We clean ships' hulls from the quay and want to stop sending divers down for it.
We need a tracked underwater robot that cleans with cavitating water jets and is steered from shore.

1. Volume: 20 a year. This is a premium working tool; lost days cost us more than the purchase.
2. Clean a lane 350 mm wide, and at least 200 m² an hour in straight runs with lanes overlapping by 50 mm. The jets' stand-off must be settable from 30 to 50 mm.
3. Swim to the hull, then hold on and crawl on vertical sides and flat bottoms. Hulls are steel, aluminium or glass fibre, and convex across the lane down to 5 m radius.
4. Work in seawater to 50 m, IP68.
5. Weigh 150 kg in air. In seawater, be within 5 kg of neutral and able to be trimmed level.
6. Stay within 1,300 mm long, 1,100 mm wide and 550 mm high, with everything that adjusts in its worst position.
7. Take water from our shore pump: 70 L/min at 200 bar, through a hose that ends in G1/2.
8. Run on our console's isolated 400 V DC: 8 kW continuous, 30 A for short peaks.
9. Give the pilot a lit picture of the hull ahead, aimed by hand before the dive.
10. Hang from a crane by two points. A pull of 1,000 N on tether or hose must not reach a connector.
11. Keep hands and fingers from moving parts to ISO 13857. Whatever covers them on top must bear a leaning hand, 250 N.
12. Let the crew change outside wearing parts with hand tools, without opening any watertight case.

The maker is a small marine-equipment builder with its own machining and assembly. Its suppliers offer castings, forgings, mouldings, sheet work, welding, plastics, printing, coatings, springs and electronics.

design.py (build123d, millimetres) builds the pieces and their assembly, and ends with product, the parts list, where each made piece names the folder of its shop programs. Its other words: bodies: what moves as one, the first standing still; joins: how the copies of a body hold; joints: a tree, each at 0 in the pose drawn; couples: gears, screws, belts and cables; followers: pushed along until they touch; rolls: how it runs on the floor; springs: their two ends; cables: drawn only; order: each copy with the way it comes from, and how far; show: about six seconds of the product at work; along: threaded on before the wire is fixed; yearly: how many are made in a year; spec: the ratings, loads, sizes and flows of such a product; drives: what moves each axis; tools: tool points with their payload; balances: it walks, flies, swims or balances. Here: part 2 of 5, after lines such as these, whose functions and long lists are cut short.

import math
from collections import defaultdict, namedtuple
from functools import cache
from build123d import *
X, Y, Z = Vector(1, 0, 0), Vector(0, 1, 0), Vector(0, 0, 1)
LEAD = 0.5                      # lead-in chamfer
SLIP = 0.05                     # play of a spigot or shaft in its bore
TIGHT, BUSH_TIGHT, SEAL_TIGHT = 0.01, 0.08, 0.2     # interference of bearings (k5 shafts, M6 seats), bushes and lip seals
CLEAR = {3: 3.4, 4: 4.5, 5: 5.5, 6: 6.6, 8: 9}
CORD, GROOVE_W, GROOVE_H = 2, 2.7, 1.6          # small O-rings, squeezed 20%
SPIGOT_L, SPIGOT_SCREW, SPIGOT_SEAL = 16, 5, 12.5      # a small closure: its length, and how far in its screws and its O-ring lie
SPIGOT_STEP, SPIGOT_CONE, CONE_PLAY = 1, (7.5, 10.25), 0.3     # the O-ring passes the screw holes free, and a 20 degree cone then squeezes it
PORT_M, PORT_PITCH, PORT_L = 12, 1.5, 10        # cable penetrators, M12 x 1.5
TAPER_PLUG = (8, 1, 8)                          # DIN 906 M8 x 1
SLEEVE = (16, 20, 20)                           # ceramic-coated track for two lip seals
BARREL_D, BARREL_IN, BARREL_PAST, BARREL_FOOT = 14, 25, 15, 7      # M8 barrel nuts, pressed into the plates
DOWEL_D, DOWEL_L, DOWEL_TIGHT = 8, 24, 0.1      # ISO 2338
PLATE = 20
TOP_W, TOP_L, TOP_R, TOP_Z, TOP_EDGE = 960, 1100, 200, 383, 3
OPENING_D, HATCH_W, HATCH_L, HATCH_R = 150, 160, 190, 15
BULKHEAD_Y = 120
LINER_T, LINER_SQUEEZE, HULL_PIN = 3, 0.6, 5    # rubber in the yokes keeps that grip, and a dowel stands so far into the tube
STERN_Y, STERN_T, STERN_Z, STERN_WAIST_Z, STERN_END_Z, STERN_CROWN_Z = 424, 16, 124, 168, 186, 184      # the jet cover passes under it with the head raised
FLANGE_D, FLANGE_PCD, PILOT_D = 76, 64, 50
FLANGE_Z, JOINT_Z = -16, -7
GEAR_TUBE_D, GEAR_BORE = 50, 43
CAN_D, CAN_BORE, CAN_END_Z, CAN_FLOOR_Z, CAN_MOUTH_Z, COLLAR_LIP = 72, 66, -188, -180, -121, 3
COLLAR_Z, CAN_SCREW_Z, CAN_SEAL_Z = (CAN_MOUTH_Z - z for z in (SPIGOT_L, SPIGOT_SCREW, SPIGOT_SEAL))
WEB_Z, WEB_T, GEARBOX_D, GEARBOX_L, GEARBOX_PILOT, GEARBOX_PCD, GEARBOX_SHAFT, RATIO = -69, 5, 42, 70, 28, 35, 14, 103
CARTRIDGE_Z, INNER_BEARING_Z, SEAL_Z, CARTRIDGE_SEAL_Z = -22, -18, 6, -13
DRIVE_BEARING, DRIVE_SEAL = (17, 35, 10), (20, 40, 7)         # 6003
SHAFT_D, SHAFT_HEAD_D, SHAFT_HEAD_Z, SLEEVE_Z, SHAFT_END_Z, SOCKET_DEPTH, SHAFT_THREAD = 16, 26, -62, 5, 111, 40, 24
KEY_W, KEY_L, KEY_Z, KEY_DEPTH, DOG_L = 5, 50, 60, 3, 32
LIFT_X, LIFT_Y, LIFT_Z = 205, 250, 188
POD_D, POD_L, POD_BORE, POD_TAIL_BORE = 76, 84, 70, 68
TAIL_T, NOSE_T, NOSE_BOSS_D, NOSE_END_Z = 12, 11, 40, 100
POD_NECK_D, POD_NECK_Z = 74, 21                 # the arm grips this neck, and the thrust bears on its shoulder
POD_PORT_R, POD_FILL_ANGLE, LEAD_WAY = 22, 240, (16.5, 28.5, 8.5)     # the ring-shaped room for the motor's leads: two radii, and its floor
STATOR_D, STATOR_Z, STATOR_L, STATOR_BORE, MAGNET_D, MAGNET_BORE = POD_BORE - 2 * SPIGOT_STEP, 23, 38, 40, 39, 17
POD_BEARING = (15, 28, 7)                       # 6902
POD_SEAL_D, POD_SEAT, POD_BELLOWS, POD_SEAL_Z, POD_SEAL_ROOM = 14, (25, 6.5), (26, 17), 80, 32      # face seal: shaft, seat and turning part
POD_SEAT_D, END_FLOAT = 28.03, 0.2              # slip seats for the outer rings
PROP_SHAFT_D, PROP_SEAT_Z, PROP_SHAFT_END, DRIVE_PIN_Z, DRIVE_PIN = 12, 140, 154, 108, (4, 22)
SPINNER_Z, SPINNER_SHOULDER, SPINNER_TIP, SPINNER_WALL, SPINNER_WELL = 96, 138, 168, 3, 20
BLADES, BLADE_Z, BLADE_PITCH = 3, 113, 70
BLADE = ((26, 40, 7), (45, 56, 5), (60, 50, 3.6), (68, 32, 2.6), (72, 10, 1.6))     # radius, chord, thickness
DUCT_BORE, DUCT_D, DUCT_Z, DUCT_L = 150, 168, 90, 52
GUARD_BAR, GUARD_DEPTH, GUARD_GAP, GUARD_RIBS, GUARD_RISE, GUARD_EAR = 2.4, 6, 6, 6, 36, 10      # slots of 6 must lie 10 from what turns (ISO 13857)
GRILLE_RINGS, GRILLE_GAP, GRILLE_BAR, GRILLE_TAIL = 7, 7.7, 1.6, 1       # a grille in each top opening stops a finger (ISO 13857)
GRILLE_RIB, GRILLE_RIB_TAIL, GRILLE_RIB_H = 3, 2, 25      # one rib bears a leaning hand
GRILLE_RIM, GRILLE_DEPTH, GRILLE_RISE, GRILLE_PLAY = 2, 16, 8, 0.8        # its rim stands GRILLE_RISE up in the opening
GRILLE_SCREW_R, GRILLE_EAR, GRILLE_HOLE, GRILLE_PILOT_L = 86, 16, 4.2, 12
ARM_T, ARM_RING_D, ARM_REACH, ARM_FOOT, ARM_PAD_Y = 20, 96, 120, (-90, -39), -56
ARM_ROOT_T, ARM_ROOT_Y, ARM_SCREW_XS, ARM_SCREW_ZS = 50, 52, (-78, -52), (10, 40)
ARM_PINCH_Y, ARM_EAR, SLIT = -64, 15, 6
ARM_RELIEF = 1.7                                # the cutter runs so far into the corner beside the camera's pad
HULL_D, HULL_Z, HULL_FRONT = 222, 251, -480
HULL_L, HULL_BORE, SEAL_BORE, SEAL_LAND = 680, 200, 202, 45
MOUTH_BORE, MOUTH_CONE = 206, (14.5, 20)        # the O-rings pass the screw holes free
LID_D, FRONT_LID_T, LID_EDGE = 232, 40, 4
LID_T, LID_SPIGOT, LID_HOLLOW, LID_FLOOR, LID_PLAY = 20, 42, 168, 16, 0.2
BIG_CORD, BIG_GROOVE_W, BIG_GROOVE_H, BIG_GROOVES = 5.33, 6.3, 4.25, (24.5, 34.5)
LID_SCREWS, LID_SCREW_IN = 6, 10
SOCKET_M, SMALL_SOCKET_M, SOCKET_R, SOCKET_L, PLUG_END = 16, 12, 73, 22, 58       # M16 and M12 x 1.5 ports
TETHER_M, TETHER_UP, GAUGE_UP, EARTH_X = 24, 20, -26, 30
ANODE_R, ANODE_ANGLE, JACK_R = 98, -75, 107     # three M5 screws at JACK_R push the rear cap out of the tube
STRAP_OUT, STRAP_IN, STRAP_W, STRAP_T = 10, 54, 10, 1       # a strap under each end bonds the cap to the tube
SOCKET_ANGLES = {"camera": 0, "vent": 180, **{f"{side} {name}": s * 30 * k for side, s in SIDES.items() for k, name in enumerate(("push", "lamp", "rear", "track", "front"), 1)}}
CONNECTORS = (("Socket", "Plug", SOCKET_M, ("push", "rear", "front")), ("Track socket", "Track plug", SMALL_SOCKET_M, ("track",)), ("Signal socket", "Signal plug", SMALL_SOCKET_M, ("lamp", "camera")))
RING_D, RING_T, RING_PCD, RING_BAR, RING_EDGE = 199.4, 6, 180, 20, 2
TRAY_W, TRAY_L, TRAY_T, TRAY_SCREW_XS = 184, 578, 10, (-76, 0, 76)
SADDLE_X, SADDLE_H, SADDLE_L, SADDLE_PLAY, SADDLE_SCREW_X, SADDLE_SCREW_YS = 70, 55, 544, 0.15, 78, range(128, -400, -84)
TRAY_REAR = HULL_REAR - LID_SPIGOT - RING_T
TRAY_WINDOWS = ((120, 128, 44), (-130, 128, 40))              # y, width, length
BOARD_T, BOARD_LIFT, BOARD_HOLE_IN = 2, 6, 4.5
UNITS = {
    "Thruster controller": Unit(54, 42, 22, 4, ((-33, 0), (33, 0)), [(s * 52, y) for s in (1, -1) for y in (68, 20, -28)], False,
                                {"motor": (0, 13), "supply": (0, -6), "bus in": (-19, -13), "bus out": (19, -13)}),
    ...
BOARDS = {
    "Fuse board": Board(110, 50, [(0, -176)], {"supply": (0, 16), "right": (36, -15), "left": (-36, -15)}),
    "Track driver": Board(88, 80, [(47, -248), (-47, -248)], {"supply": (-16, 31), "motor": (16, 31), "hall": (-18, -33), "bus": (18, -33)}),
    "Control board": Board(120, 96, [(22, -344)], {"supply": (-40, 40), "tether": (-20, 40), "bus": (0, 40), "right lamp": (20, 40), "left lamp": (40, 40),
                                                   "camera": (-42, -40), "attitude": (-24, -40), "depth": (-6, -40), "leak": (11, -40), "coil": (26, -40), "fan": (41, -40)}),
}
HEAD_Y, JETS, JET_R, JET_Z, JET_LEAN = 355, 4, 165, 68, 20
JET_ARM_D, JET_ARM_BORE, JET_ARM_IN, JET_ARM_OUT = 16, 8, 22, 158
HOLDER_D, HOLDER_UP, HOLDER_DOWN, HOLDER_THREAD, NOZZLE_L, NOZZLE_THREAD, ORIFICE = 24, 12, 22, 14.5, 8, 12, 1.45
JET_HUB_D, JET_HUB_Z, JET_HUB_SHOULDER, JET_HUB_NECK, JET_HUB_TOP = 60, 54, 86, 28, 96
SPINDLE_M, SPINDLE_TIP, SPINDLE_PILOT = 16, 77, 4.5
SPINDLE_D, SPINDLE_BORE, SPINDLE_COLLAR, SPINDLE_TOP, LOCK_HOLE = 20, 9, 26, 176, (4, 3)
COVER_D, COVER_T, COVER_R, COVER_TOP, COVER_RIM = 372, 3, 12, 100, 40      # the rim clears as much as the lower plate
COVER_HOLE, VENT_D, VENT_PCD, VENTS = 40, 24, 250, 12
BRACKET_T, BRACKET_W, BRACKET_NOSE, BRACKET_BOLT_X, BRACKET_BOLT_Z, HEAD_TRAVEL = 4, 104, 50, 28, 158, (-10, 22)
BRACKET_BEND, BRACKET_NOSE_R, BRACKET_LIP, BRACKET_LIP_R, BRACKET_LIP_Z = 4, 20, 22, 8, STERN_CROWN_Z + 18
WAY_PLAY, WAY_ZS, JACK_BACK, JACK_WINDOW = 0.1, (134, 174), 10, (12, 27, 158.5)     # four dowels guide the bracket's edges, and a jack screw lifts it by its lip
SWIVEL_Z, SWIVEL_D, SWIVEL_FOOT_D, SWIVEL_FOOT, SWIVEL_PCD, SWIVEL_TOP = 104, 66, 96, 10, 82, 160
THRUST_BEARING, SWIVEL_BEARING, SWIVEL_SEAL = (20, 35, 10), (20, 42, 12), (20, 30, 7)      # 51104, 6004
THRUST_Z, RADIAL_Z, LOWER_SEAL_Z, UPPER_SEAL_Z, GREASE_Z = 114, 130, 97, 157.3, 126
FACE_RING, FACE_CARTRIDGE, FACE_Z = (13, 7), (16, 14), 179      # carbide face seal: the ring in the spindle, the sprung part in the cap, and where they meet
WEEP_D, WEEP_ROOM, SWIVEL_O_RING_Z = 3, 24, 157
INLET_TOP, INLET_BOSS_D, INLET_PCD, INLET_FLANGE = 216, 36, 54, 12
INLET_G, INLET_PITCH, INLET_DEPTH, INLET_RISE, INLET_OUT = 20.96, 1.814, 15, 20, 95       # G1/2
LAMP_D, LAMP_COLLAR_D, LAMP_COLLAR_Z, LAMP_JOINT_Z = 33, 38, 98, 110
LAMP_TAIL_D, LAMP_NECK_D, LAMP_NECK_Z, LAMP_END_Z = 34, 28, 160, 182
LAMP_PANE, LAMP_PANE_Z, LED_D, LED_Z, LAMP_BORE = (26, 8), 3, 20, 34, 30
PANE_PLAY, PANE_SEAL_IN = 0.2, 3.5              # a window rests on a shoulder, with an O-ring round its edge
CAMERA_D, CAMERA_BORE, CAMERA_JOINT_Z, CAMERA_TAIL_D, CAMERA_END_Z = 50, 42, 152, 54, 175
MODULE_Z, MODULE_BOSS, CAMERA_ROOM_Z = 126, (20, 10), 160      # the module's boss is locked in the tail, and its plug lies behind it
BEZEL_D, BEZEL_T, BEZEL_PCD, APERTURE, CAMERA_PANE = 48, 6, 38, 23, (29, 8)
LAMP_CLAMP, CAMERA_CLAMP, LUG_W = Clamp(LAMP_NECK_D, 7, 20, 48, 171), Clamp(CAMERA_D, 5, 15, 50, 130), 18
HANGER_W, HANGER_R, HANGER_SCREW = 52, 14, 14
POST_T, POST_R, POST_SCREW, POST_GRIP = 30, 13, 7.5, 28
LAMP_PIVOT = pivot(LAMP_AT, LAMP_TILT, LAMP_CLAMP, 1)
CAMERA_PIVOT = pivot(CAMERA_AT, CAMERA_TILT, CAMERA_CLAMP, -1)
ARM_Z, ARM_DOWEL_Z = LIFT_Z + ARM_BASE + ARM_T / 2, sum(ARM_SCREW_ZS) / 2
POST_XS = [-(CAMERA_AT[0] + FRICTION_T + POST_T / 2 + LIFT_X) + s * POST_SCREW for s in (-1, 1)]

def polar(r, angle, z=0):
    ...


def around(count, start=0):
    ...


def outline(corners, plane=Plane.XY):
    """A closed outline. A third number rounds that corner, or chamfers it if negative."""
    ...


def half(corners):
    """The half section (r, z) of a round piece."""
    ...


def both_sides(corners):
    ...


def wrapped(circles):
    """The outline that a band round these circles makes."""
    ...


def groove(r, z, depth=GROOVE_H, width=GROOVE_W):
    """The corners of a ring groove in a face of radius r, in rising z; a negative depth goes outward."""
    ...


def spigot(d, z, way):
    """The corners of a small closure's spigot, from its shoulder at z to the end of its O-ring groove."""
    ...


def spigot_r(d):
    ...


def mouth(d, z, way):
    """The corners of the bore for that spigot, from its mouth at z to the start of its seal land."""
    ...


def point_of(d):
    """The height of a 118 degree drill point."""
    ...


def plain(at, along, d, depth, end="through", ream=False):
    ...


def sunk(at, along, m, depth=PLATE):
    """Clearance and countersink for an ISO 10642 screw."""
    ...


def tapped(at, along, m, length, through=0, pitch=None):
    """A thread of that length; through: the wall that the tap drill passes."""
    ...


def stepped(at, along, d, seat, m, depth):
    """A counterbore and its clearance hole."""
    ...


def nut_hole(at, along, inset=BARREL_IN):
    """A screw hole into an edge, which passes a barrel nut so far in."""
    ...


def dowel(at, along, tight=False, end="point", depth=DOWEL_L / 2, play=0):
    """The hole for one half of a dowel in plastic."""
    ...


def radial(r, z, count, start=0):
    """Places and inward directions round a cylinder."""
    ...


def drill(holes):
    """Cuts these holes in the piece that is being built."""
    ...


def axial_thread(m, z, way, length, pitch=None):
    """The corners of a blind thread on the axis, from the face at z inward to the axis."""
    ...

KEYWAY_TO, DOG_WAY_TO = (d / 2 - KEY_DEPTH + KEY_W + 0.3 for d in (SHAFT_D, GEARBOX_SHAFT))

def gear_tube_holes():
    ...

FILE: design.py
def make_gear_tube():
    """The slim tube of a drive: the gearbox is screwed to its web."""
    bore, lip = GEAR_BORE / 2, CAN_MOUTH_Z + COLLAR_LIP
    with BuildPart() as piece:
        revolve(half([(bore, COLLAR_Z, -LEAD), (spigot_r(CAN_BORE), COLLAR_Z, -LEAD), *spigot(CAN_BORE, CAN_MOUTH_Z, -1)[::-1], (CAN_D / 2, CAN_MOUTH_Z, -0.3), (CAN_D / 2, lip, -1.5),
                      (GEAR_TUBE_D / 2, lip), (GEAR_TUBE_D / 2, FLANGE_Z), (FLANGE_D / 2, FLANGE_Z, -1), (FLANGE_D / 2, JOINT_Z, -0.3), (bore, JOINT_Z, -1),
                      (bore, WEB_Z + WEB_T), (GEARBOX_PILOT / 2, WEB_Z + WEB_T), (GEARBOX_PILOT / 2, WEB_Z, -LEAD), (bore, WEB_Z)]), Axis.Z)
        drill(gear_tube_holes())
    return piece.part


def motor_can_holes():
    return [sunk(at, way, 3, (CAN_D - CAN_BORE) / 2) for at, way in radial(CAN_D / 2, CAN_SCREW_Z, 3, 60)]


def make_motor_can():
    with BuildPart() as piece:
        revolve(half([(PORT_M / 2, CAN_END_Z), (CAN_D / 2, CAN_END_Z, -2), (CAN_D / 2, CAN_MOUTH_Z, -0.3), *mouth(CAN_BORE, CAN_MOUTH_Z, -1),
                      (CAN_BORE / 2 - SPIGOT_STEP, CAN_FLOOR_Z), (PORT_M / 2, CAN_FLOOR_Z)]), Axis.Z)
        drill(motor_can_holes())
    return piece.part


def cartridge_holes():
    return [plain(polar(FLANGE_PCD / 2, a), -Z, CLEAR[5], -JOINT_Z) for a in around(6)] + [tapped(polar(FLANGE_PCD / 2, a), -Z, 4, -JOINT_Z, -JOINT_Z) for a in around(6, 30)]


CLIP_Z = INNER_BEARING_Z + 2 * DRIVE_BEARING[2]


def make_cartridge():
    """Holds the output bearings and lip seals; its pilot sits in the side plate"""
    seat, nose, pilot, seal = (DRIVE_BEARING[1] - TIGHT) / 2, (GEAR_BORE - SLIP) / 2, (PILOT_D - SLIP) / 2, DRIVE_SEAL[1] / 2
    with BuildPart() as piece:
        revolve(half([(seat - 2.5, CARTRIDGE_Z), (nose, CARTRIDGE_Z, -1), *groove(nose, CARTRIDGE_SEAL_Z), (nose, JOINT_Z), (FLANGE_D / 2, JOINT_Z, -0.3), (FLANGE_D / 2, 0, -LEAD),
                      (pilot, 0), (pilot, PLATE, -1), (seal, PLATE, -LEAD), (seal, SEAL_Z), (seat, SEAL_Z, -LEAD), *groove(seat, CLIP_Z + 0.8, -1, 1.6)[::-1],
                      (seat, INNER_BEARING_Z), (seat - 2.5, INNER_BEARING_Z)]), Axis.Z)
        drill(cartridge_holes())
    return piece.part


SOCKET_FLOOR_Z, DOG_RELIEF = SHAFT_HEAD_Z + SOCKET_DEPTH, 4      # the slotting tool runs out in a groove above the socket's floor


@cache
def make_output_shaft_blank():
    r, journal, socket, relief = (SHAFT_D - SLIP) / 2, (DRIVE_BEARING[0] + TIGHT) / 2, GEARBOX_SHAFT / 2, DOG_WAY_TO + 0.7
    with BuildPart() as piece:
        revolve(half([(0, SOCKET_FLOOR_Z), (socket, SOCKET_FLOOR_Z), (socket, SOCKET_FLOOR_Z - 1), (relief, SOCKET_FLOOR_Z - 1), (relief, SOCKET_FLOOR_Z - DOG_RELIEF), (socket, SOCKET_FLOOR_Z - DOG_RELIEF), (socket, SHAFT_HEAD_Z, -LEAD),
                      (SHAFT_HEAD_D / 2, SHAFT_HEAD_Z, -LEAD), (SHAFT_HEAD_D / 2, INNER_BEARING_Z, -2), (journal, INNER_BEARING_Z), *groove(journal, CLIP_Z + 0.55, 0.405, 1.1),
                      (journal, SLEEVE_Z), (r, SLEEVE_Z), (r, SHAFT_END_Z, -1), *axial_thread(8, SHAFT_END_Z, -1, SHAFT_THREAD)]), Axis.Z)
    return piece.part


def make_output_shaft():
    """Its head takes the gearbox's shaft and key. The bearings pass over its long end free, and the seals run on a sleeve that clears the keyway"""
    with BuildPart() as piece:
        add(make_output_shaft_blank())
        with BuildSketch(Plane.YZ.offset(SHAFT_D / 2 - KEY_DEPTH)):
            with Locations((0, KEY_Z)):
                SlotOverall(KEY_L, KEY_W, rotation=90)
        extrude(amount=KEY_DEPTH + 1, mode=Mode.SUBTRACT)
        with BuildSketch(Plane.XY.offset(SHAFT_HEAD_Z)):
            Rectangle(DOG_WAY_TO, KEY_W, align=(Align.MIN, Align.CENTER))
        extrude(amount=SOCKET_DEPTH - DOG_RELIEF, mode=Mode.SUBTRACT)
    return piece.part


# ================================================================ thrusters
def pod_can_holes():
    ends = ((SPIGOT_SCREW, POD_NECK_D, POD_TAIL_BORE), (POD_L - SPIGOT_SCREW, POD_D, POD_BORE))
    return [sunk(at, way, 3, (d - bore) / 2) for z, d, bore in ends for at, way in radial(d / 2, z, 3, 60)]


def make_pod_can():
    with BuildPart() as piece:
        revolve(half([*mouth(POD_TAIL_BORE, 0, 1)[::-1], (POD_NECK_D / 2, 0, -0.3), (POD_NECK_D / 2, POD_NECK_Z), (POD_D / 2, POD_NECK_Z), (POD_D / 2, POD_L, -0.3),
                      *mouth(POD_BORE, POD_L, -1), (STATOR_D / 2, STATOR_Z), (POD_TAIL_BORE / 2 - SPIGOT_STEP, STATOR_Z)]), Axis.Z)
        drill(pod_can_holes())
    return piece.part


TAIL_BEARING_Z, NOSE_BEARING_Z = SPIGOT_L - POD_BEARING[2], POD_L - SPIGOT_L
POD_FACE_Z = POD_SEAL_Z + POD_SEAT[1]
POD_WASHER_Z = POD_FACE_Z + POD_BELLOWS[1]


def pod_tail_holes():
    """Three screws, the cable's port, and the port by which the pod is tested and filled with oil."""
    screws, wall = [tapped(at, way, 3, 6.5) for at, way in radial(POD_TAIL_BORE / 2, SPIGOT_SCREW, 3, 60)], TAIL_T + LEAD_WAY[2]
    m, pitch, length = TAPER_PLUG
    return [*screws, tapped((POD_PORT_R, 0, -TAIL_T), Z, PORT_M, PORT_L + 3, wall, PORT_PITCH), tapped(polar(POD_PORT_R, POD_FILL_ANGLE, -TAIL_T), Z, m, length + 2, wall, pitch)]


@cache
def make_pod_tail_blank():
    seat = POD_SEAT_D / 2
    with BuildPart() as piece:
        revolve(half([(0, -TAIL_T), (POD_NECK_D / 2, -TAIL_T, 4), (POD_NECK_D / 2, 0, -0.3), *spigot(POD_TAIL_BORE, 0, 1), (spigot_r(POD_TAIL_BORE), SPIGOT_L, -LEAD),
                      (seat, SPIGOT_L, -LEAD), (seat, TAIL_BEARING_Z), (seat - 3, TAIL_BEARING_Z), (seat - 3, TAIL_BEARING_Z - 3), (0, TAIL_BEARING_Z - 3)]), Axis.Z)
    return piece.part


def make_pod_tail():
    inner, outer, floor = LEAD_WAY
    with BuildPart() as piece:
        add(make_pod_tail_blank())
        with BuildSketch(Plane.XY.offset(floor)):
            Circle(outer)
            Circle(inner, mode=Mode.SUBTRACT)
        extrude(amount=SPIGOT_L, mode=Mode.SUBTRACT)
        drill(pod_tail_holes())
    return piece.part


def pod_nose_holes():
    return [tapped(at, way, 3, 8.5) for at, way in radial(POD_BORE / 2, POD_L - SPIGOT_SCREW, 3, 60)]


def make_pod_nose():
    seat, seal, room, face = POD_SEAT_D / 2, POD_SEAT[0] / 2, POD_SEAL_ROOM / 2, POD_L + NOSE_T
    shoulder = NOSE_BEARING_Z + POD_BEARING[2] + END_FLOAT
    with BuildPart() as piece:
        revolve(half([(seat, NOSE_BEARING_Z, -LEAD), (spigot_r(POD_BORE), NOSE_BEARING_Z, -LEAD), *spigot(POD_BORE, POD_L, -1)[::-1], (POD_D / 2, POD_L, -0.3), (POD_D / 2, face, -1),
                      (NOSE_BOSS_D / 2, face), (NOSE_BOSS_D / 2, NOSE_END_Z, -1), (room, NOSE_END_Z, -LEAD), (room, POD_FACE_Z), (seal, POD_FACE_Z, -1), (seal, POD_SEAL_Z),
                      (seal - 2, POD_SEAL_Z), (seal - 2, shoulder), (seat, shoulder)]), Axis.Z)
        drill(pod_nose_holes())
    return piece.part


def prop_shaft_holes():
    return [plain((PROP_SHAFT_D / 2, 0, DRIVE_PIN_Z), -X, DRIVE_PIN[0], PROP_SHAFT_D, ream=True)]


def make_prop_shaft():
    """It steps down from the magnets to the bearing, the seal and the propeller, so that each passes the next seat free."""
    journal, seat, collar, seal, r = (POD_BEARING[0] + TIGHT) / 2, (MAGNET_BORE - SLIP) / 2, MAGNET_BORE / 2 + 0.9, POD_SEAL_D / 2, PROP_SHAFT_D / 2
    journal_end = NOSE_BEARING_Z + POD_BEARING[2] + 1
    with BuildPart() as piece:
        revolve(half([(0, TAIL_BEARING_Z), (journal, TAIL_BEARING_Z, -LEAD), (journal, SPIGOT_L), (collar, SPIGOT_L), (collar, STATOR_Z), (seat, STATOR_Z), (seat, NOSE_BEARING_Z, -0.3),
                      (journal, NOSE_BEARING_Z), (journal, journal_end), (seal, journal_end + 1), (seal, POD_WASHER_Z, -0.3), (r, POD_WASHER_Z), (r, PROP_SEAT_Z, -LEAD),
                      *groove(4, PROP_SEAT_Z + 0.75, 0.8, 1.5)[1:], (4, PROP_SHAFT_END, -0.8), (0, PROP_SHAFT_END)]), Axis.Z)
        drill(prop_shaft_holes())
    return piece.part


@cache
def make_right_propeller():
    """Three wide blades on a hollow spinner; a slot in the boss takes the drive pin."""
    r, bore, boss, boss_z = POD_D / 2, PROP_SHAFT_D / 2 + 0.1, 14, DRIVE_PIN_Z - DRIVE_PIN[0] / 2 + 0.3
    with BuildPart() as blade:
        for radius, chord, thickness in BLADE:
            with BuildSketch(Plane.YZ.offset(radius)):
                with Locations((0, BLADE_Z)):
                    Ellipse(chord / 2, thickness / 2, rotation=math.degrees(math.atan(BLADE_PITCH / (math.tau * radius))))
        loft()
    with BuildPart() as piece:
        revolve(half([(0, SPINNER_Z), (r, SPINNER_Z), (r, SPINNER_TIP, SPINNER_TIP - SPINNER_SHOULDER), (0, SPINNER_TIP)]), Axis.Z)
        with PolarLocations(0, BLADES):
            add(blade.part)
        revolve(half([(0, SPINNER_Z - 1), (r - SPINNER_WALL, SPINNER_Z - 1), (r - SPINNER_WALL, BLADE_Z + 16, 8), (boss, BLADE_Z + 16, 4), (boss, boss_z), (bore, boss_z, -LEAD),
                      (bore, PROP_SEAT_Z), (SPINNER_WELL / 2, PROP_SEAT_Z), (SPINNER_WELL / 2, SPINNER_TIP + 1), (0, SPINNER_TIP + 1)]), Axis.Z, mode=Mode.SUBTRACT)
        with BuildSketch(Plane.XY.offset(boss_z)):
            Rectangle(DRIVE_PIN[1] + 1, DRIVE_PIN[0] + 0.2)
        extrude(amount=DRIVE_PIN_Z + DRIVE_PIN[0] / 2 - boss_z, mode=Mode.SUBTRACT)
    return piece.part


def make_left_propeller():
    with BuildPart() as piece:
        add(make_right_propeller())
        mirror(about=Plane.XZ, mode=Mode.REPLACE)
    return piece.part


DUCT_COLLAR, DUCT_END_Z, GUARD_SCREW_R, GUARD_PILOT = 5, DUCT_Z + DUCT_L, DUCT_D / 2, 2.6


def guard_ring(r, z):
    """The rectangular section of one ring of a guard; z is its edge toward the pod's tail."""
    return half([(r - GUARD_BAR / 2, z), (r + GUARD_BAR / 2, z), (r + GUARD_BAR / 2, z + GUARD_DEPTH), (r - GUARD_BAR / 2, z + GUARD_DEPTH)])


def rib_plane(angle):
    return Plane(origin=(0, 0, 0), x_dir=polar(1, angle), z_dir=polar(1, angle - 90))


def make_duct():
    """Nozzle of a horizontal thruster, with a grille over its inlet; held by the nose's three screws"""
    inner, outer, collar, screw_z, boss = DUCT_BORE / 2, DUCT_D / 2, POD_D / 2 + 0.15, POD_L - SPIGOT_SCREW, 16
    with BuildPart() as piece:
        revolve(half([(inner + 4, DUCT_Z, 2), (outer, DUCT_Z, 2), (inner + 5, DUCT_END_Z), (inner + 1, DUCT_END_Z), (inner, DUCT_Z + 14, 30)]), Axis.Z)
        revolve(half([(collar, screw_z - 9, -LEAD), (collar + DUCT_COLLAR, screw_z - 9, -2), (collar + DUCT_COLLAR, screw_z + 13, -2), (collar, screw_z + 13)]), Axis.Z)
        for angle in around(GUARD_RIBS, 30):
            extrude(outline([(collar + 1, screw_z - 6), (inner + 7, DUCT_Z - 4, 3), (inner + 7, DUCT_Z + 6), (inner, DUCT_Z + 6), (collar + 1, screw_z + 10)], rib_plane(angle)), amount=2, both=True)
        for k in range(1, 5):       # the first slot is narrower, as the spinner turns close behind it
            revolve(guard_ring(collar + DUCT_COLLAR + k * (GUARD_GAP + GUARD_BAR) - 1.5 * GUARD_BAR, DUCT_Z - 5), Axis.Z)
        with BuildSketch(Plane.XY.offset(DUCT_END_Z - boss)):
            with PolarLocations(GUARD_SCREW_R, 3, start_angle=30):
                Circle(GUARD_EAR / 2 + 1)
        extrude(amount=boss)
        drill([h for at, way in radial(collar + DUCT_COLLAR, screw_z, 3, 60) for h in stepped(at, way, 6.5, 1, 3, DUCT_COLLAR)])
        drill([plain(polar(GUARD_SCREW_R, a, DUCT_END_Z), -Z, GUARD_PILOT, boss) for a in around(3, 30)])
    return piece.part


GUARD_EAR_T = 3


def make_duct_guard():
    """A basket over the duct's exit and the spinner; it comes off for the propeller"""
    rim, pitch = DUCT_BORE / 2 + 2.2, GUARD_GAP + GUARD_BAR
    knee, top = rim - 6 * pitch, DUCT_END_Z + GUARD_RISE
    with BuildPart() as piece:
        for k in range(9):
            revolve(guard_ring(rim - k * pitch, DUCT_END_Z + GUARD_RISE * min(k / 6, 1)), Axis.Z)
        for angle in around(GUARD_RIBS, 30):
            extrude(outline([(rim, DUCT_END_Z), (rim, DUCT_END_Z + GUARD_DEPTH), (knee, top + GUARD_DEPTH), (0, top + GUARD_DEPTH), (0, top), (knee, top)], rib_plane(angle)), amount=GUARD_BAR / 2, both=True)
        with BuildSketch(Plane.XY.offset(DUCT_END_Z)):
            with PolarLocations(GUARD_SCREW_R, 3, start_angle=30):
                Circle(GUARD_EAR / 2)
                Rectangle(GUARD_SCREW_R - rim, GUARD_EAR, align=(Align.MAX, Align.CENTER))
                Circle(2, mode=Mode.SUBTRACT)
        extrude(amount=GUARD_EAR_T)
    return piece.part


def vane(u, thick, tail, depth, plane):
    """The section of a grille's bar at u: a chamfered nose meets the rising jet, and the tail tapers."""
    flank = [(thick / 2, GRILLE_RISE - depth, -thick / 4), (thick / 2, GRILLE_RISE / 2), (tail / 2, GRILLE_RISE)]
    return outline([(u + c[0], *c[1:]) for c in both_sides(flank)], plane)


def make_top_grille():
    """Goes into an opening of the top plate from below, its ears against the underside at z = 0"""
    outer, top, bottom = (OPENING_D - GRILLE_PLAY) / 2, GRILLE_RISE, GRILLE_RISE - GRILLE_DEPTH
    inner, rim = outer - GRILLE_RIM, outer - GRILLE_RIM / 2
    with BuildPart() as piece:
        revolve(half([(inner, bottom, -LEAD), (outer, bottom, -LEAD), (outer, top, -LEAD), (inner, top)]), Axis.Z)
        for k in range(1, GRILLE_RINGS + 1):
            r = inner - k * (GRILLE_GAP + GRILLE_BAR) + GRILLE_BAR / 2
            revolve(vane(r, GRILLE_BAR, GRILLE_TAIL, GRILLE_RISE, Plane.XZ), Axis.Z)
        for angle in around(GUARD_RIBS)[:GUARD_RIBS // 2]:
            extrude(vane(0, GRILLE_RIB, GRILLE_RIB_TAIL, GRILLE_RIB_H, rib_plane(angle + 90)), amount=rim, both=True)
        with BuildSketch():
            with PolarLocations(GRILLE_SCREW_R, GUARD_RIBS):
                Circle(GRILLE_EAR / 2)
                Rectangle(GRILLE_SCREW_R - inner, GRILLE_EAR, align=(Align.MAX, Align.CENTER))
                Circle(GRILLE_HOLE / 2, mode=Mode.SUBTRACT)
            Circle(rim, mode=Mode.SUBTRACT)
        extrude(amount=-GUARD_EAR_T)
    return piece.part


def pinch_holes(x, ear, thick, m):
    """Clearance through one ear of a slit clamp, and a thread in the other."""
    wall = ear - SLIT / 2
    return [plain((x, -ear, thick / 2), Y, CLEAR[m], wall), tapped((x, ear, thick / 2), -Y, m, wall, wall)]


def thruster_arm_holes():
    wall = ARM_EAR - SLIT / 2
    holes = [plain((ARM_EAR, ARM_PINCH_Y, ARM_T / 2), -X, CLEAR[6], wall), tapped((-ARM_EAR, ARM_PINCH_Y, ARM_T / 2), X, 6, wall, wall)]
    for x in ARM_SCREW_XS:
        holes += [plain((x, ARM_REACH - BARREL_IN, ARM_ROOT_T), -Z, BARREL_D - BUSH_TIGHT, ARM_ROOT_T), dowel((x, ARM_REACH, ARM_DOWEL_Z), -Y, True)]
        holes += [nut_hole((x, ARM_REACH, z), -Y) for z in ARM_SCREW_ZS]
    return holes + [tapped((x, ARM_PAD_Y, ARM_T / 2), Y, 6, 14) for x in POST_XS]


def thruster_arm_outline():
    (far, near), ring, ears, inside = ARM_FOOT, ARM_RING_D / 2, ARM_PINCH_Y - 8, 6.5
    with BuildSketch() as plan:
        add(outline([(-ring - 2, ARM_PAD_Y, 3), (-ARM_EAR, ARM_PAD_Y), (-ARM_EAR, ears, 3), (ARM_EAR, ears, 3), (ARM_EAR, 0), (10, 35), (near, ARM_REACH - 25, 12),
                     (near, ARM_REACH), (far, ARM_REACH), (far, ARM_REACH - 40, 12), (-ring - 2, 20, 12)]))
        Circle(ring)
        fillet([plan.vertices().sort_by_distance(at)[0] for at in ((ARM_EAR, -ring, 0), (0, ring, 0))], inside)
    return plan.sketch


@cache
def make_thruster_arm():
    """A slit clamp on a slanted arm. Its deep root stands on four screws and two dowels; 190 N of thrust puts 330 N on a screw."""
    with BuildPart() as piece:
        extrude(thruster_arm_outline(), amount=ARM_ROOT_T, dir=Z)
        with Locations((0, ARM_ROOT_Y, ARM_T)):
            Box(2 * ARM_REACH, 2 * ARM_REACH, ARM_ROOT_T, align=(Align.CENTER, Align.MAX, Align.MIN), mode=Mode.SUBTRACT)
        with BuildSketch():
            Circle((POD_NECK_D + SLIP) / 2)
            Rectangle(SLIT, ARM_RING_D, align=(Align.CENTER, Align.MAX))
            with Locations((-ARM_EAR - ARM_RELIEF, ARM_PAD_Y - ARM_RELIEF)):
                Circle(2.5)
        extrude(amount=ARM_T, mode=Mode.SUBTRACT)
        drill(thruster_arm_holes())
    return piece.part


def make_mirrored_arm():
    with BuildPart() as piece:
        add(make_thruster_arm())
        mirror(about=Plane.YZ, mode=Mode.REPLACE)
    return piece.part


# ================================================================ pressure housing; z runs from front to rear
def hull_screw_holes():
    return [sunk(at, way, 6, (HULL_D - MOUTH_BORE) / 2) for z in (LID_SCREW_IN, HULL_L - LID_SCREW_IN) for at, way in radial(HULL_D / 2, z, LID_SCREWS)]


def hull_tube_holes():
    """Besides the caps' screws, the underside has blind holes for the two straps and for the rear cradle's dowel."""
    straps = [tapped((0, HULL_D / 2, z), -Y, 4, 6) for z in (STRAP_IN, HULL_L - STRAP_IN)]
    return [*hull_screw_holes(), *straps, plain((0, HULL_D / 2, BULKHEAD_Y - HULL_FRONT), -Y, DOWEL_D + 0.2, HULL_PIN + LEAD, "point")]


def make_hull_tube():
    r, bore, land, wide = HULL_D / 2, HULL_BORE / 2, SEAL_BORE / 2, MOUTH_BORE / 2
    front = [(bore, SEAL_LAND + 3), (land, SEAL_LAND), (land, MOUTH_CONE[1]), (wide, MOUTH_CONE[0]), (wide, 0, -1), (r, 0)]
    with BuildPart() as piece:
        revolve(half([*front, *[(c[0], HULL_L - c[1], *c[2:]) for c in front[::-1]]]), Axis.Z)
        drill(hull_tube_holes())
    return piece.part


def lid_section(thick):
    """A cap with two O-ring grooves behind the step that takes its screws; its shoulder is at z = 0 and its outer face at z = thick."""
    land, wide, floor = (SEAL_BORE - LID_PLAY) / 2, (MOUTH_BORE - LID_PLAY) / 2, thick - LID_FLOOR
    grooves = [c for z in BIG_GROOVES[::-1] for c in groove(land, -z, BIG_GROOVE_H, BIG_GROOVE_W)]
    return half([(0, floor), (LID_HOLLOW / 2, floor, 2), (LID_HOLLOW / 2, -LID_SPIGOT, -1), (land, -LID_SPIGOT, -1.5), *grooves, (land, CONE_PLAY - MOUTH_CONE[1]), (wide, CONE_PLAY - MOUTH_CONE[0]),
                 (wide, 0), (LID_D / 2, 0, -1.5), (LID_D / 2, thick, LID_EDGE), (0, thick)])


def front_cap_holes():
    return [tapped(at, way, 6, 11) for at, way in radial(MOUTH_BORE / 2, -LID_SCREW_IN, LID_SCREWS)] + [tapped((0, -LID_D / 2, STRAP_OUT), Y, 4, 7)]


def make_front_cap():
    with BuildPart() as piece:
        revolve(lid_section(FRONT_LID_T), Axis.Z)
        drill(front_cap_holes())
    return piece.part


def socket_spot(name):
    """A port of the rear cap, as (x, height over the housing's axis)."""
    spot = polar(SOCKET_R, 90 - SOCKET_ANGLES[name])
    return spot.X, spot.Y


def fed(devices):
    """The ports that feed these devices."""
    return [name for name in SOCKET_ANGLES if name.split()[-1] in devices]


ANODE_AT = polar(ANODE_R, ANODE_ANGLE)

def rear_cap_holes():
    port = lambda x, up, m: tapped((-x, up, LID_T), -Z, m, LID_FLOOR, LID_FLOOR, PORT_PITCH)
    ports = [port(*socket_spot(name), m) for _, _, m, devices in CONNECTORS for name in fed(devices)]
    ports += [port(*socket_spot("vent"), SOCKET_M), port(0, GAUGE_UP, SOCKET_M), port(0, TETHER_UP, TETHER_M)]
    tray = [tapped(polar(RING_PCD / 2, a, -LID_SPIGOT), Z, 5, 12) for a in around(4, 45)]
    jacks = [tapped(polar(JACK_R, a, LID_T), -Z, 5, LID_T, LID_T) for a in around(3, 90)]
    return front_cap_holes() + ports + tray + jacks + [tapped((-ANODE_AT.X, ANODE_AT.Y, LID_T), -Z, 6, 10), tapped((-EARTH_X, 0, LID_T - LID_FLOOR), Z, 4, 8)]


def make_rear_cap_blank():
    with BuildPart() as piece:
        revolve(lid_section(LID_T), Axis.Z)
    return piece.part


def make_rear_cap():
    """The connector cap"""
    with BuildPart() as piece:
        add(make_rear_cap_blank())
        drill(rear_cap_holes())
    return piece.part


def tray_ring_holes():
    return [plain(polar(RING_PCD / 2, a, RING_T), -Z, CLEAR[5], RING_T) for a in around(4, 45)] + [sunk((x, 0, RING_T), -Z, 5, RING_T) for x in TRAY_SCREW_XS]


def make_tray_ring():
    """One at each end of the tray: the rear one is screwed to the cap, the front one rests in the tube"""
    with BuildPart() as piece:
        Cylinder(RING_D / 2, RING_T, align=(Align.CENTER, Align.CENTER, Align.MIN))
        fillet(piece.edges().group_by(Axis.Z)[-1], RING_EDGE)
        with BuildSketch() as windows:
            Circle(LID_HOLLOW / 2)
            Rectangle(RING_D, RING_BAR, mode=Mode.SUBTRACT)
            fillet(windows.vertices(), 6)
        extrude(amount=RING_T, mode=Mode.SUBTRACT)
        drill(tray_ring_holes())
    return piece.part


def board_holes(name):
    board = BOARDS[name]
    return [(sx * (board.w / 2 - BOARD_HOLE_IN), sy * (board.l / 2 - BOARD_HOLE_IN)) for sx in (1, -1) for sy in (1, -1)]


def tray_holes():
    through = lambda x, y, m: tapped((x, y, TRAY_T), -Z, m, TRAY_T, TRAY_T)
    holes = [through(x + u, y + v, unit.screw) for unit in UNITS.values() for x, y in unit.spots for u, v in unit.feet]
    holes += [through(x + u, y + v, 3) for name, board in BOARDS.items() for x, y in board.spots for u, v in board_holes(name)]
    holes += [sunk((s * SADDLE_SCREW_X, y, TRAY_T), -Z, 5, TRAY_T) for s in (1, -1) for y in SADDLE_SCREW_YS]
    return holes + [tapped((x, y, TRAY_T / 2), way, 5, 12) for y, way in ((TRAY_REAR, -Y), (TRAY_REAR - TRAY_L, Y)) for x in TRAY_SCREW_XS]


def make_tray():
    """Carries the electronics, and leads their heat to the saddles"""
    with BuildPart() as piece:
        with BuildSketch():
            with Locations((0, TRAY_REAR - TRAY_L / 2)):
                Rectangle(TRAY_W, TRAY_L)
            for y, width, length in TRAY_WINDOWS:
                with Locations((0, y)):
                    RectangleRounded(width, length, 10, mode=Mode.SUBTRACT)
        extrude(amount=TRAY_T)
        drill(tray_holes())
    return piece.part


SADDLE_R, SADDLE_Y = HULL_BORE / 2 - SADDLE_PLAY, sum(SADDLE_SCREW_YS) / len(SADDLE_SCREW_YS)


def heat_saddle_holes():
    return [tapped((SADDLE_SCREW_X, y - SADDLE_Y, -TRAY_T / 2), -Z, 5, 12) for y in SADDLE_SCREW_YS]


def make_heat_saddle():
    """Screwed under an edge of the tray, it lies in the tube's bore on thermal paste; turned end for end for the other side"""
    with BuildPart() as piece:
        with BuildSketch(Plane.XZ):
            Circle(SADDLE_R)
            with Locations((SADDLE_X, -TRAY_T / 2)):
                Rectangle(SADDLE_R, SADDLE_H, align=(Align.MIN, Align.MAX), mode=Mode.INTERSECT)
        extrude(amount=SADDLE_L / 2, both=True)
        drill(heat_saddle_holes())
    return piece.part


def bare_board(name):
    with BuildPart() as piece:
        with BuildSketch():
            Rectangle(BOARDS[name].w, BOARDS[name].l)
            with Locations(board_holes(name)):
                Circle(1.6, mode=Mode.SUBTRACT)
        extrude(amount=BOARD_T)
    return piece.part


def make_fuse_board():
    return bare_board("Fuse board")


def make_track_driver():
    return bare_board("Track driver")


def make_control_board():
    return bare_board("Control board")


# ================================================================ cleaning head
def make_jet_cover():
    r, under = COVER_D / 2, COVER_TOP - COVER_T
    with BuildPart() as piece:
        revolve(half([(COVER_HOLE / 2, under), (r, under, COVER_R), (r, COVER_RIM), (r + COVER_T, COVER_RIM), (r + COVER_T, COVER_TOP, COVER_R + COVER_T), (COVER_HOLE / 2, COVER_TOP)]), Axis.Z)
        drill(jet_cover_holes())
    return piece.part


def jet_cover_holes():
    return [plain(polar(pcd / 2, a, COVER_TOP), -Z, d, COVER_T) for pcd, d, angles in ((SWIVEL_PCD, CLEAR[6], around(4, 45)), (VENT_PCD, VENT_D, around(VENTS))) for a in angles]


BRACKET_BACK = STERN_Y - STERN_T / 2 - HEAD_Y


def head_bracket_holes():
    return [plain((0, BRACKET_BACK + JACK_BACK, BRACKET_LIP_Z + BRACKET_T), -Z, CLEAR[6], BRACKET_T)]


def make_head_bracket():
    """Its slots set the nozzles 30 to 50 from a hull that is flat or convex down to 5 m radius; the jack screw holds it by its lip while the bolts are slack."""
    t, r, back, lip = BRACKET_T, BRACKET_BEND, BRACKET_BACK, BRACKET_LIP_Z
    with BuildPart() as piece:
        extrude(outline([(-BRACKET_NOSE, COVER_TOP), (back, COVER_TOP, r + t), (back, lip, r), (back + BRACKET_LIP, lip), (back + BRACKET_LIP, lip + t), (back - t, lip + t, r + t),
                         (back - t, COVER_TOP + t, r), (-BRACKET_NOSE, COVER_TOP + t)], Plane.YZ), amount=BRACKET_W / 2, both=True)
        fillet(piece.edges().filter_by(Axis.Z).group_by(Axis.Y)[0], BRACKET_NOSE_R)
        fillet(piece.edges().filter_by(Axis.Z).group_by(Axis.Y)[-1], BRACKET_LIP_R)
        with BuildSketch(Plane.XY.offset(COVER_TOP)):
            Circle(COVER_HOLE / 2)
            with PolarLocations(SWIVEL_PCD / 2, 4, start_angle=45):
                Circle(CLEAR[6] / 2)
        extrude(amount=t, mode=Mode.SUBTRACT)
        with BuildSketch(Plane.XZ.offset(-back)):
            with Locations([(s * BRACKET_BOLT_X, BRACKET_BOLT_Z - sum(HEAD_TRAVEL) / 2) for s in (1, -1)]):
                SlotCenterToCenter(HEAD_TRAVEL[1] - HEAD_TRAVEL[0], CLEAR[8], rotation=90)
        extrude(amount=t, mode=Mode.SUBTRACT)
        drill(head_bracket_holes())
    return piece.part


def swivel_body_holes():
    """The screw holes, and the port by which the bearings are packed with grease."""
    m, pitch, length = TAPER_PLUG
    port = tapped((0, -SWIVEL_D / 2, GREASE_Z), Y, m, length + 2, (SWIVEL_D - THRUST_BEARING[1]) / 2, pitch)
    return [tapped(polar(SWIVEL_PCD / 2, a, SWIVEL_Z), Z, 6, SWIVEL_FOOT, SWIVEL_FOOT) for a in around(4, 45)] + [tapped(polar(INLET_PCD / 2, a, SWIVEL_TOP), -Z, 6, 15) for a in around(6)] + [port]


def make_swivel_body():
    seat, thrust, seal, foot = (SWIVEL_BEARING[1] - TIGHT) / 2, THRUST_BEARING[1] / 2 + 0.1, SWIVEL_SEAL[1] / 2, SWIVEL_Z + SWIVEL_FOOT
    pilot, shoulder = COVER_HOLE / 2 - 0.25, LOWER_SEAL_Z + 2 * SWIVEL_SEAL[2]
    with BuildPart() as piece:
        revolve(half([(seal, LOWER_SEAL_Z, -LEAD), (pilot, LOWER_SEAL_Z, -LEAD), (pilot, SWIVEL_Z), (SWIVEL_FOOT_D / 2, SWIVEL_Z, -LEAD), (SWIVEL_FOOT_D / 2, foot, -1), (SWIVEL_D / 2, foot, 1),
                      (SWIVEL_D / 2, SWIVEL_TOP, -LEAD), (seat, SWIVEL_TOP, -0.8), (seat, RADIAL_Z), (thrust, RADIAL_Z, -LEAD), (thrust, THRUST_Z), (SPINDLE_D / 2 + 1, THRUST_Z),
                      (SPINDLE_D / 2 + 1, shoulder), (seal, shoulder)]), Axis.Z)
        drill(swivel_body_holes())
    return piece.part


RADIAL_TOP = RADIAL_Z + 2 * SWIVEL_BEARING[2]
WEEP_TOP, CARTRIDGE_TOP = FACE_Z + 2, FACE_Z + 2 + FACE_CARTRIDGE[1]


def swivel_cap_screws():
    return [plain(polar(INLET_PCD / 2, a, SWIVEL_TOP + INLET_FLANGE), -Z, CLEAR[6], INLET_FLANGE) for a in around(6)]


def swivel_cap_holes():
    """Two weep holes let out what passes the face seal, so that the lip seals see only the sea's pressure."""
    return swivel_cap_screws() + [plain(at, way, WEEP_D, (INLET_BOSS_D - WEEP_ROOM) / 2) for at, way in radial(INLET_BOSS_D / 2, FACE_Z - 1, 2, 90)]


def make_swivel_cap():
    """Under the G1/2 inlet the face seal holds the pressure, and two lip seals keep the sea from the bearings."""
    pilot, seal, seat, flange, core = (SWIVEL_BEARING[1] - SLIP) / 2, SWIVEL_SEAL[1] / 2, FACE_CARTRIDGE[0] / 2, SWIVEL_TOP + INLET_FLANGE, (INLET_G - INLET_PITCH) / 2
    floor, shoulder = INLET_TOP - INLET_DEPTH - 4, UPPER_SEAL_Z + 2 * SWIVEL_SEAL[2]
    with BuildPart() as piece:
        revolve(half([(seal, RADIAL_TOP + 0.1, -LEAD), (pilot, RADIAL_TOP + 0.1, -LEAD), *groove(pilot, SWIVEL_O_RING_Z), (pilot, SWIVEL_TOP),
                      (SWIVEL_D / 2, SWIVEL_TOP, -LEAD), (SWIVEL_D / 2, flange, -1), (INLET_BOSS_D / 2, flange, 1),
                      (INLET_BOSS_D / 2, INLET_TOP, -1), (INLET_G / 2, INLET_TOP), (INLET_G / 2, INLET_TOP - INLET_DEPTH), (core, INLET_TOP - INLET_DEPTH), (core, floor),
                      (SPINDLE_BORE / 2, floor), (SPINDLE_BORE / 2, CARTRIDGE_TOP), (seat, CARTRIDGE_TOP), (seat, WEEP_TOP, -1), (WEEP_ROOM / 2, WEEP_TOP), (WEEP_ROOM / 2, shoulder),
                      (seal, shoulder), *groove(seal, UPPER_SEAL_Z - 0.65, -0.7, 1.3)[::-1]]), Axis.Z)
        drill(swivel_cap_holes())
    return piece.part


SLEEVE_ZS = (JET_HUB_TOP, RADIAL_TOP + 1)


def spindle_holes():
    """A pin through the grease port holds the spindle by this hole while the rotor is screwed on."""
    return [plain((0, -SPINDLE_COLLAR / 2, (THRUST_Z + THRUST_BEARING[2] + RADIAL_Z) / 2), Y, *LOCK_HOLE, "point")]


def make_spindle():
    """Each end is turned down for a seal sleeve, and the top takes the carbide ring."""
    r, thread, neck, bore, socket = (SPINDLE_D + TIGHT) / 2, SPINDLE_M / 2, (SLEEVE[0] - SLIP) / 2, SPINDLE_BORE / 2, FACE_RING[0] / 2 + SLIP / 2
    collar_z, lower, upper, floor = THRUST_Z + THRUST_BEARING[2], SLEEVE_ZS[0] + SLEEVE[2], SLEEVE_ZS[1], FACE_Z - FACE_RING[1]
    with BuildPart() as piece:
        revolve(half([(bore, SPINDLE_TIP), (thread - 1, SPINDLE_TIP), (thread - 1, SPINDLE_TIP + SPINDLE_PILOT), (neck, SPINDLE_TIP + SPINDLE_PILOT + 1),
                      *groove(neck, JET_HUB_TOP - 0.5, 1.075, 3), (neck, lower), (r, lower, -0.3), (r, collar_z), (SPINDLE_COLLAR / 2, collar_z), (SPINDLE_COLLAR / 2, RADIAL_Z),
                      (r, RADIAL_Z), (r, upper, -LEAD), (neck, upper), (neck, SPINDLE_TOP, -LEAD), (socket, SPINDLE_TOP), (socket, floor), (bore, floor)]), Axis.Z)
        drill(spindle_holes())
    return piece.part


def jet_hub_holes():
    seat = JET_HUB_D / 2 - JET_ARM_IN
    return [h for at, way in radial(JET_HUB_D / 2, JET_Z, JETS) for h in (plain(at, way, JET_ARM_D + 0.1, seat, "point"), plain(at + way * seat, way, JET_ARM_BORE, JET_ARM_IN - 2.5, "point"))]


# the O-ring lies in a pocket of its own size, which the spindle's tip closes to within 0.05
HUB_FLOOR_Z, HUB_THREAD_Z, HUB_POCKET_Z, HUB_POCKET_D = SPINDLE_TIP - SLIP, SPINDLE_TIP + 2.5, SPINDLE_TIP - GROOVE_H, SPINDLE_BORE + 2 * CORD


def make_jet_hub_blank():
    core, floor = (SPINDLE_M - PORT_PITCH) / 2, JET_Z - 5
    with BuildPart() as piece:
        revolve(half([(0, JET_HUB_Z), (JET_HUB_D / 2, JET_HUB_Z, -2), (JET_HUB_D / 2, JET_HUB_SHOULDER, -2), (JET_HUB_NECK / 2, JET_HUB_SHOULDER, 3), (JET_HUB_NECK / 2, JET_HUB_TOP, -1),
                      (SPINDLE_M / 2, JET_HUB_TOP), (SPINDLE_M / 2, HUB_THREAD_Z), (core, HUB_THREAD_Z), (core, HUB_FLOOR_Z), (HUB_POCKET_D / 2, HUB_FLOOR_Z), (HUB_POCKET_D / 2, HUB_POCKET_Z),
                      (SPINDLE_BORE / 2, HUB_POCKET_Z), (SPINDLE_BORE / 2, floor), (0, floor - point_of(SPINDLE_BORE))]), Axis.Z)
    return piece.part


def make_jet_hub():
    with BuildPart() as piece:
        add(make_jet_hub_blank())
        drill(jet_hub_holes())
    return piece.part


def make_jet_arm():
    with BuildPart() as piece:
        with BuildSketch():
            Circle(JET_ARM_D / 2)
            Circle(JET_ARM_BORE / 2, mode=Mode.SUBTRACT)
        extrude(amount=JET_ARM_OUT - JET_ARM_IN)
    return piece.part


def nozzle_holder_holes():
    seat = HOLDER_D / 2 - (JET_R - JET_ARM_OUT)
    return [plain((-HOLDER_D / 2, 0, 0), X, JET_ARM_D + 0.1, seat, "point")]


def make_nozzle_holder():
    core = (PORT_M - PORT_PITCH) / 2
    with BuildPart() as piece:
        revolve(half([(PORT_M / 2, -HOLDER_DOWN), (HOLDER_D / 2, -HOLDER_DOWN, -1), (HOLDER_D / 2, HOLDER_UP, -1.5), (0, HOLDER_UP), (0, 4 + point_of(2 * core)), (core, 4),
                      (core, HOLDER_THREAD - HOLDER_DOWN), (PORT_M / 2, HOLDER_THREAD - HOLDER_DOWN)]), Axis.Z)
        drill(nozzle_holder_holes())
    return piece.part


# ================================================================ lamps and camera
LAMP_SEAT_Z, LAMP_SCREW_Z = LAMP_PANE_Z + LAMP_PANE[1], LAMP_JOINT_Z - SPIGOT_SCREW


def pane_groove(pane, seat_z):
    """The corners of the O-ring's groove round a window, in falling z."""
    return groove(pane[0] / 2, seat_z - PANE_SEAL_IN, PANE_PLAY / 2 - GROOVE_H)[::-1]


def lamp_tube_holes():
    return [sunk(at, way, 3, (LAMP_COLLAR_D - LAMP_BORE) / 2) for at, way in radial(LAMP_COLLAR_D / 2, LAMP_SCREW_Z, 3, 30)]


def make_lamp_tube():
    pane, led = LAMP_PANE[0] / 2, LED_D / 2 + 0.5
    with BuildPart() as piece:
        revolve(half([(pane, 0, -0.3), (LAMP_D / 2, 0, -0.8), (LAMP_D / 2, LAMP_COLLAR_Z), (LAMP_COLLAR_D / 2, LAMP_COLLAR_Z, -1), (LAMP_COLLAR_D / 2, LAMP_JOINT_Z, -1),
                      *mouth(LAMP_BORE, LAMP_JOINT_Z, -1), (LAMP_BORE / 2 - SPIGOT_STEP, LED_Z + 8), (4, LED_Z + 8), (4, LED_Z), (led, LED_Z), (led, LAMP_SEAT_Z), (pane, LAMP_SEAT_Z),
                      *pane_groove(LAMP_PANE, LAMP_SEAT_Z), *groove(pane, LAMP_PANE_Z - 0.8, -0.6, 1.3)[::-1]]), Axis.Z)
        drill(lamp_tube_holes())
    return piece.part


def lamp_tail_holes():
    return [tapped(at, way, 3, 5.5) for at, way in radial(LAMP_BORE / 2, LAMP_SCREW_Z, 3, 30)]


def make_lamp_tail():
    """It is pushed straight in, so that the lead isn't twisted."""
    start, core = LAMP_JOINT_Z - SPIGOT_L, (PORT_M - PORT_PITCH) / 2
    with BuildPart() as piece:
        revolve(half([(core, start), (spigot_r(LAMP_BORE), start, -LEAD), *spigot(LAMP_BORE, LAMP_JOINT_Z, -1)[::-1], (LAMP_TAIL_D / 2, LAMP_JOINT_Z), (LAMP_TAIL_D / 2, LAMP_NECK_Z, -1.5),
                      (LAMP_NECK_D / 2, LAMP_NECK_Z), (LAMP_NECK_D / 2, LAMP_END_Z, -LEAD), (PORT_M / 2, LAMP_END_Z), (PORT_M / 2, LAMP_END_Z - PORT_L - 3), (core, LAMP_END_Z - PORT_L - 3)]), Axis.Z)
        drill(lamp_tail_holes())
    return piece.part


def pinch_x(clamp):
    return -(clamp.bore / 2 + clamp.wall + 6)


PINCH_EAR = 12.5


def tube_clamp_holes(clamp):
    return pinch_holes(pinch_x(clamp), PINCH_EAR, clamp.thick, 4) + [plain((-LUG_W, clamp.pivot, clamp.thick / 2), X, CLEAR[6], LUG_W)]


def tube_clamp(clamp):
    """A slit ring with a lug for the pivot; turned over for the other side."""
    with BuildPart() as piece:
        with BuildSketch() as plan:
            Circle(clamp.bore / 2 + clamp.wall)
            Rectangle(7 - pinch_x(clamp), 2 * PINCH_EAR, align=(Align.MAX, Align.CENTER))
            Rectangle(LUG_W, clamp.pivot + 10, align=(Align.MAX, Align.MIN))
            fillet([v for v in plan.vertices() if abs(v.Y) > 1], 3)
            Circle((clamp.bore + SLIP) / 2, mode=Mode.SUBTRACT)
            Rectangle(clamp.bore * 2, SLIT, align=(Align.MAX, Align.CENTER), mode=Mode.SUBTRACT)
        extrude(amount=clamp.thick, dir=Z)
        drill(tube_clamp_holes(clamp))
    return piece.part


def make_lamp_clamp():
    return tube_clamp(LAMP_CLAMP)


def make_camera_clamp():
    return tube_clamp(CAMERA_CLAMP)


HANGER_H = TOP_Z - LAMP_PIVOT.Z


def lamp_hanger_holes():
    return [tapped((0, 0, PLATE), -Z, 6, PLATE, PLATE)] + [tapped((s * HANGER_SCREW, HANGER_H, PLATE / 2), -Y, 6, 17) for s in (1, -1)]


def make_lamp_hanger():
    w, r = HANGER_W / 2, 3
    with BuildPart() as piece:
        extrude(wrapped([(0, 0, HANGER_R), (w - 10, HANGER_H - 22, 10), (w - r, HANGER_H - r, r), (r - w, HANGER_H - r, r), (10 - w, HANGER_H - 22, 10)]), amount=PLATE, dir=Z)
        drill(lamp_hanger_holes())
    return piece.part


POST_BACK, POST_DOWN = -LIFT_Y + ARM_PAD_Y - CAMERA_PIVOT.Y, CAMERA_PIVOT.Z - ARM_Z


def camera_post_holes():
    length = POST_BACK + POST_R
    rows = [POST_T / 2 + s * POST_SCREW for s in (1, -1)]
    bolts = [h for z in rows for h in (plain((-POST_R, -POST_DOWN, z), X, 10.5, length - POST_GRIP, "flat"), plain((POST_BACK, -POST_DOWN, z), -X, CLEAR[6], POST_GRIP))]
    return [tapped((0, 0, POST_T), -Z, 6, POST_T, POST_T), *bolts]


def make_camera_post():
    """Reaches forward from the left thruster's arm and up to the camera's pivot; drawn as (y, z) from that pivot."""
    low, high = -POST_DOWN - 12, -POST_DOWN + 12
    with BuildPart() as piece:
        with BuildSketch():
            add(outline([(-POST_R, 0), (-POST_R, low, 2), (POST_BACK, low), (POST_BACK, high), (POST_R, high, 15), (POST_R, 0)]))
            Circle(POST_R)
        extrude(amount=POST_T, dir=Z)
        drill(camera_post_holes())
    return piece.part


CAMERA_SEAT_Z, CAMERA_SCREW_Z, CAMERA_SEAL_Z = BEZEL_T + CAMERA_PANE[1] + PANE_PLAY, CAMERA_JOINT_Z - SPIGOT_SCREW, CAMERA_JOINT_Z - SPIGOT_SEAL


def camera_case_holes():
    return [tapped(polar(BEZEL_PCD / 2, a, BEZEL_T), Z, 3, 7.5) for a in around(6)] + [sunk(at, way, 3, (CAMERA_D - CAMERA_BORE) / 2) for at, way in radial(CAMERA_D / 2, CAMERA_SCREW_Z, 3, 30)]


def make_camera_case():
    pane, wall_z = CAMERA_PANE[0] / 2, CAMERA_SEAT_Z + 6
    with BuildPart() as piece:
        revolve(half([(pane, BEZEL_T, -0.3), (CAMERA_D / 2, BEZEL_T, -1), (CAMERA_D / 2, CAMERA_JOINT_Z, -0.3), *mouth(CAMERA_BORE, CAMERA_JOINT_Z, -1), (CAMERA_BORE / 2 - SPIGOT_STEP, wall_z),
                      (APERTURE / 2, wall_z), (APERTURE / 2, CAMERA_SEAT_Z), (pane, CAMERA_SEAT_Z), *pane_groove(CAMERA_PANE, CAMERA_SEAT_Z)]), Axis.Z)
        drill(camera_case_holes())
    return piece.part


def camera_bezel_holes():
    return [sunk(polar(BEZEL_PCD / 2, a), Z, 3, BEZEL_T) for a in around(6)]


def make_camera_bezel():
    with BuildPart() as piece:
        revolve(half([(APERTURE / 2, 0, -1.5), (BEZEL_D / 2, 0, -LEAD), (BEZEL_D / 2, BEZEL_T), (APERTURE / 2, BEZEL_T)]), Axis.Z)
        drill(camera_bezel_holes())
    return piece.part


SET_SCREW_Z = MODULE_Z + MODULE_BOSS[1] / 2


def camera_tail_holes():
    wall = spigot_r(CAMERA_BORE) - MODULE_BOSS[0] / 2
    return [tapped(at, way, 3, 7.5) for at, way in radial(CAMERA_BORE / 2, CAMERA_SCREW_Z, 3, 30)] + [tapped((spigot_r(CAMERA_BORE), 0, SET_SCREW_Z), -X, 4, wall, wall)]


def make_camera_tail():
    port, core, room = PORT_M / 2, (PORT_M - PORT_PITCH) / 2, MODULE_BOSS[0] / 2
    with BuildPart() as piece:
        revolve(half([(room, MODULE_Z), (spigot_r(CAMERA_BORE), MODULE_Z, -1), *spigot(CAMERA_BORE, CAMERA_JOINT_Z, -1)[::-1], (CAMERA_TAIL_D / 2, CAMERA_JOINT_Z, -1), (CAMERA_TAIL_D / 2, CAMERA_END_Z, -3),
                      (port, CAMERA_END_Z), (port, CAMERA_END_Z - PORT_L - 3), (core, CAMERA_END_Z - PORT_L - 3), (core, CAMERA_ROOM_Z), (room, CAMERA_ROOM_Z)]), Axis.Z)
        drill(camera_tail_holes())
    return piece.part


# ================================================================ bought parts, drawn to their catalogue sizes
HEADS = {3: (5.5, 2.5, 2), 4: (7, 3, 2.5), 5: (8.5, 4, 3), 6: (10, 5, 4), 8: (13, 6, 5)}       # cap head, its key, the countersunk head's key
WASHERS, LARGE_WASHER = {6: (6.4, 12, 1.6), 8: (8.4, 16, 1.6), 12: (13, 24, 2.5)}, (8.4, 24, 2)
WASHER_T = WASHERS[8][2]


def six_sided(flats, z, height, mode=Mode.ADD):
    corners = [polar(flats / math.sqrt(3), a, z) for a in around(6)]
    extrude(Face(Wire.make_polygon(corners)), amount=height, dir=Z, mode=mode)


def round_part(corners):
    with BuildPart() as piece:
        revolve(half(corners), Axis.Z)
    return piece.part


def make_ring(bore, outside, width, edge=0):
    out = (-edge,) if edge else ()
    return round_part([(bore / 2, 0, *out), (outside / 2, 0, *out), (outside / 2, width, *out), (bore / 2, width, *out)])


def make_cap_screw(m, length):
    head, key, _ = HEADS[m]
    with BuildPart() as piece:
        revolve(half([(0, -length), (m / 2, -length, -min(0.12 * m, 0.6)), (m / 2, 0), (head / 2, 0), (head / 2, m, -m / 12), (0, m)]), Axis.Z)
        six_sided(key, 0.45 * m, m, Mode.SUBTRACT)
    return piece.part


def make_countersunk_screw(m, length):
    with BuildPart() as piece:
        revolve(half([(0, -length), (m / 2, -length, -m / 10), (m / 2, -0.62 * m), (1.12 * m, 0), (0, 0)]), Axis.Z)
        six_sided(HEADS[m][2], -0.44 * m, m, Mode.SUBTRACT)
    return piece.part


def make_hex_screw(m, length):
    with BuildPart() as piece:
        revolve(half([(0, -length), (m / 2, -length, -m / 10), (m / 2, 0), (HEADS[m][0] / 2 - 0.1, 0), (HEADS[m][0] / 2 - 0.1, 2 * m / 3), (0, 2 * m / 3)]), Axis.Z)
        six_sided(HEADS[m][0], 0.4, 2 * m / 3 - 0.8)
    return piece.part


TIE_L = 160
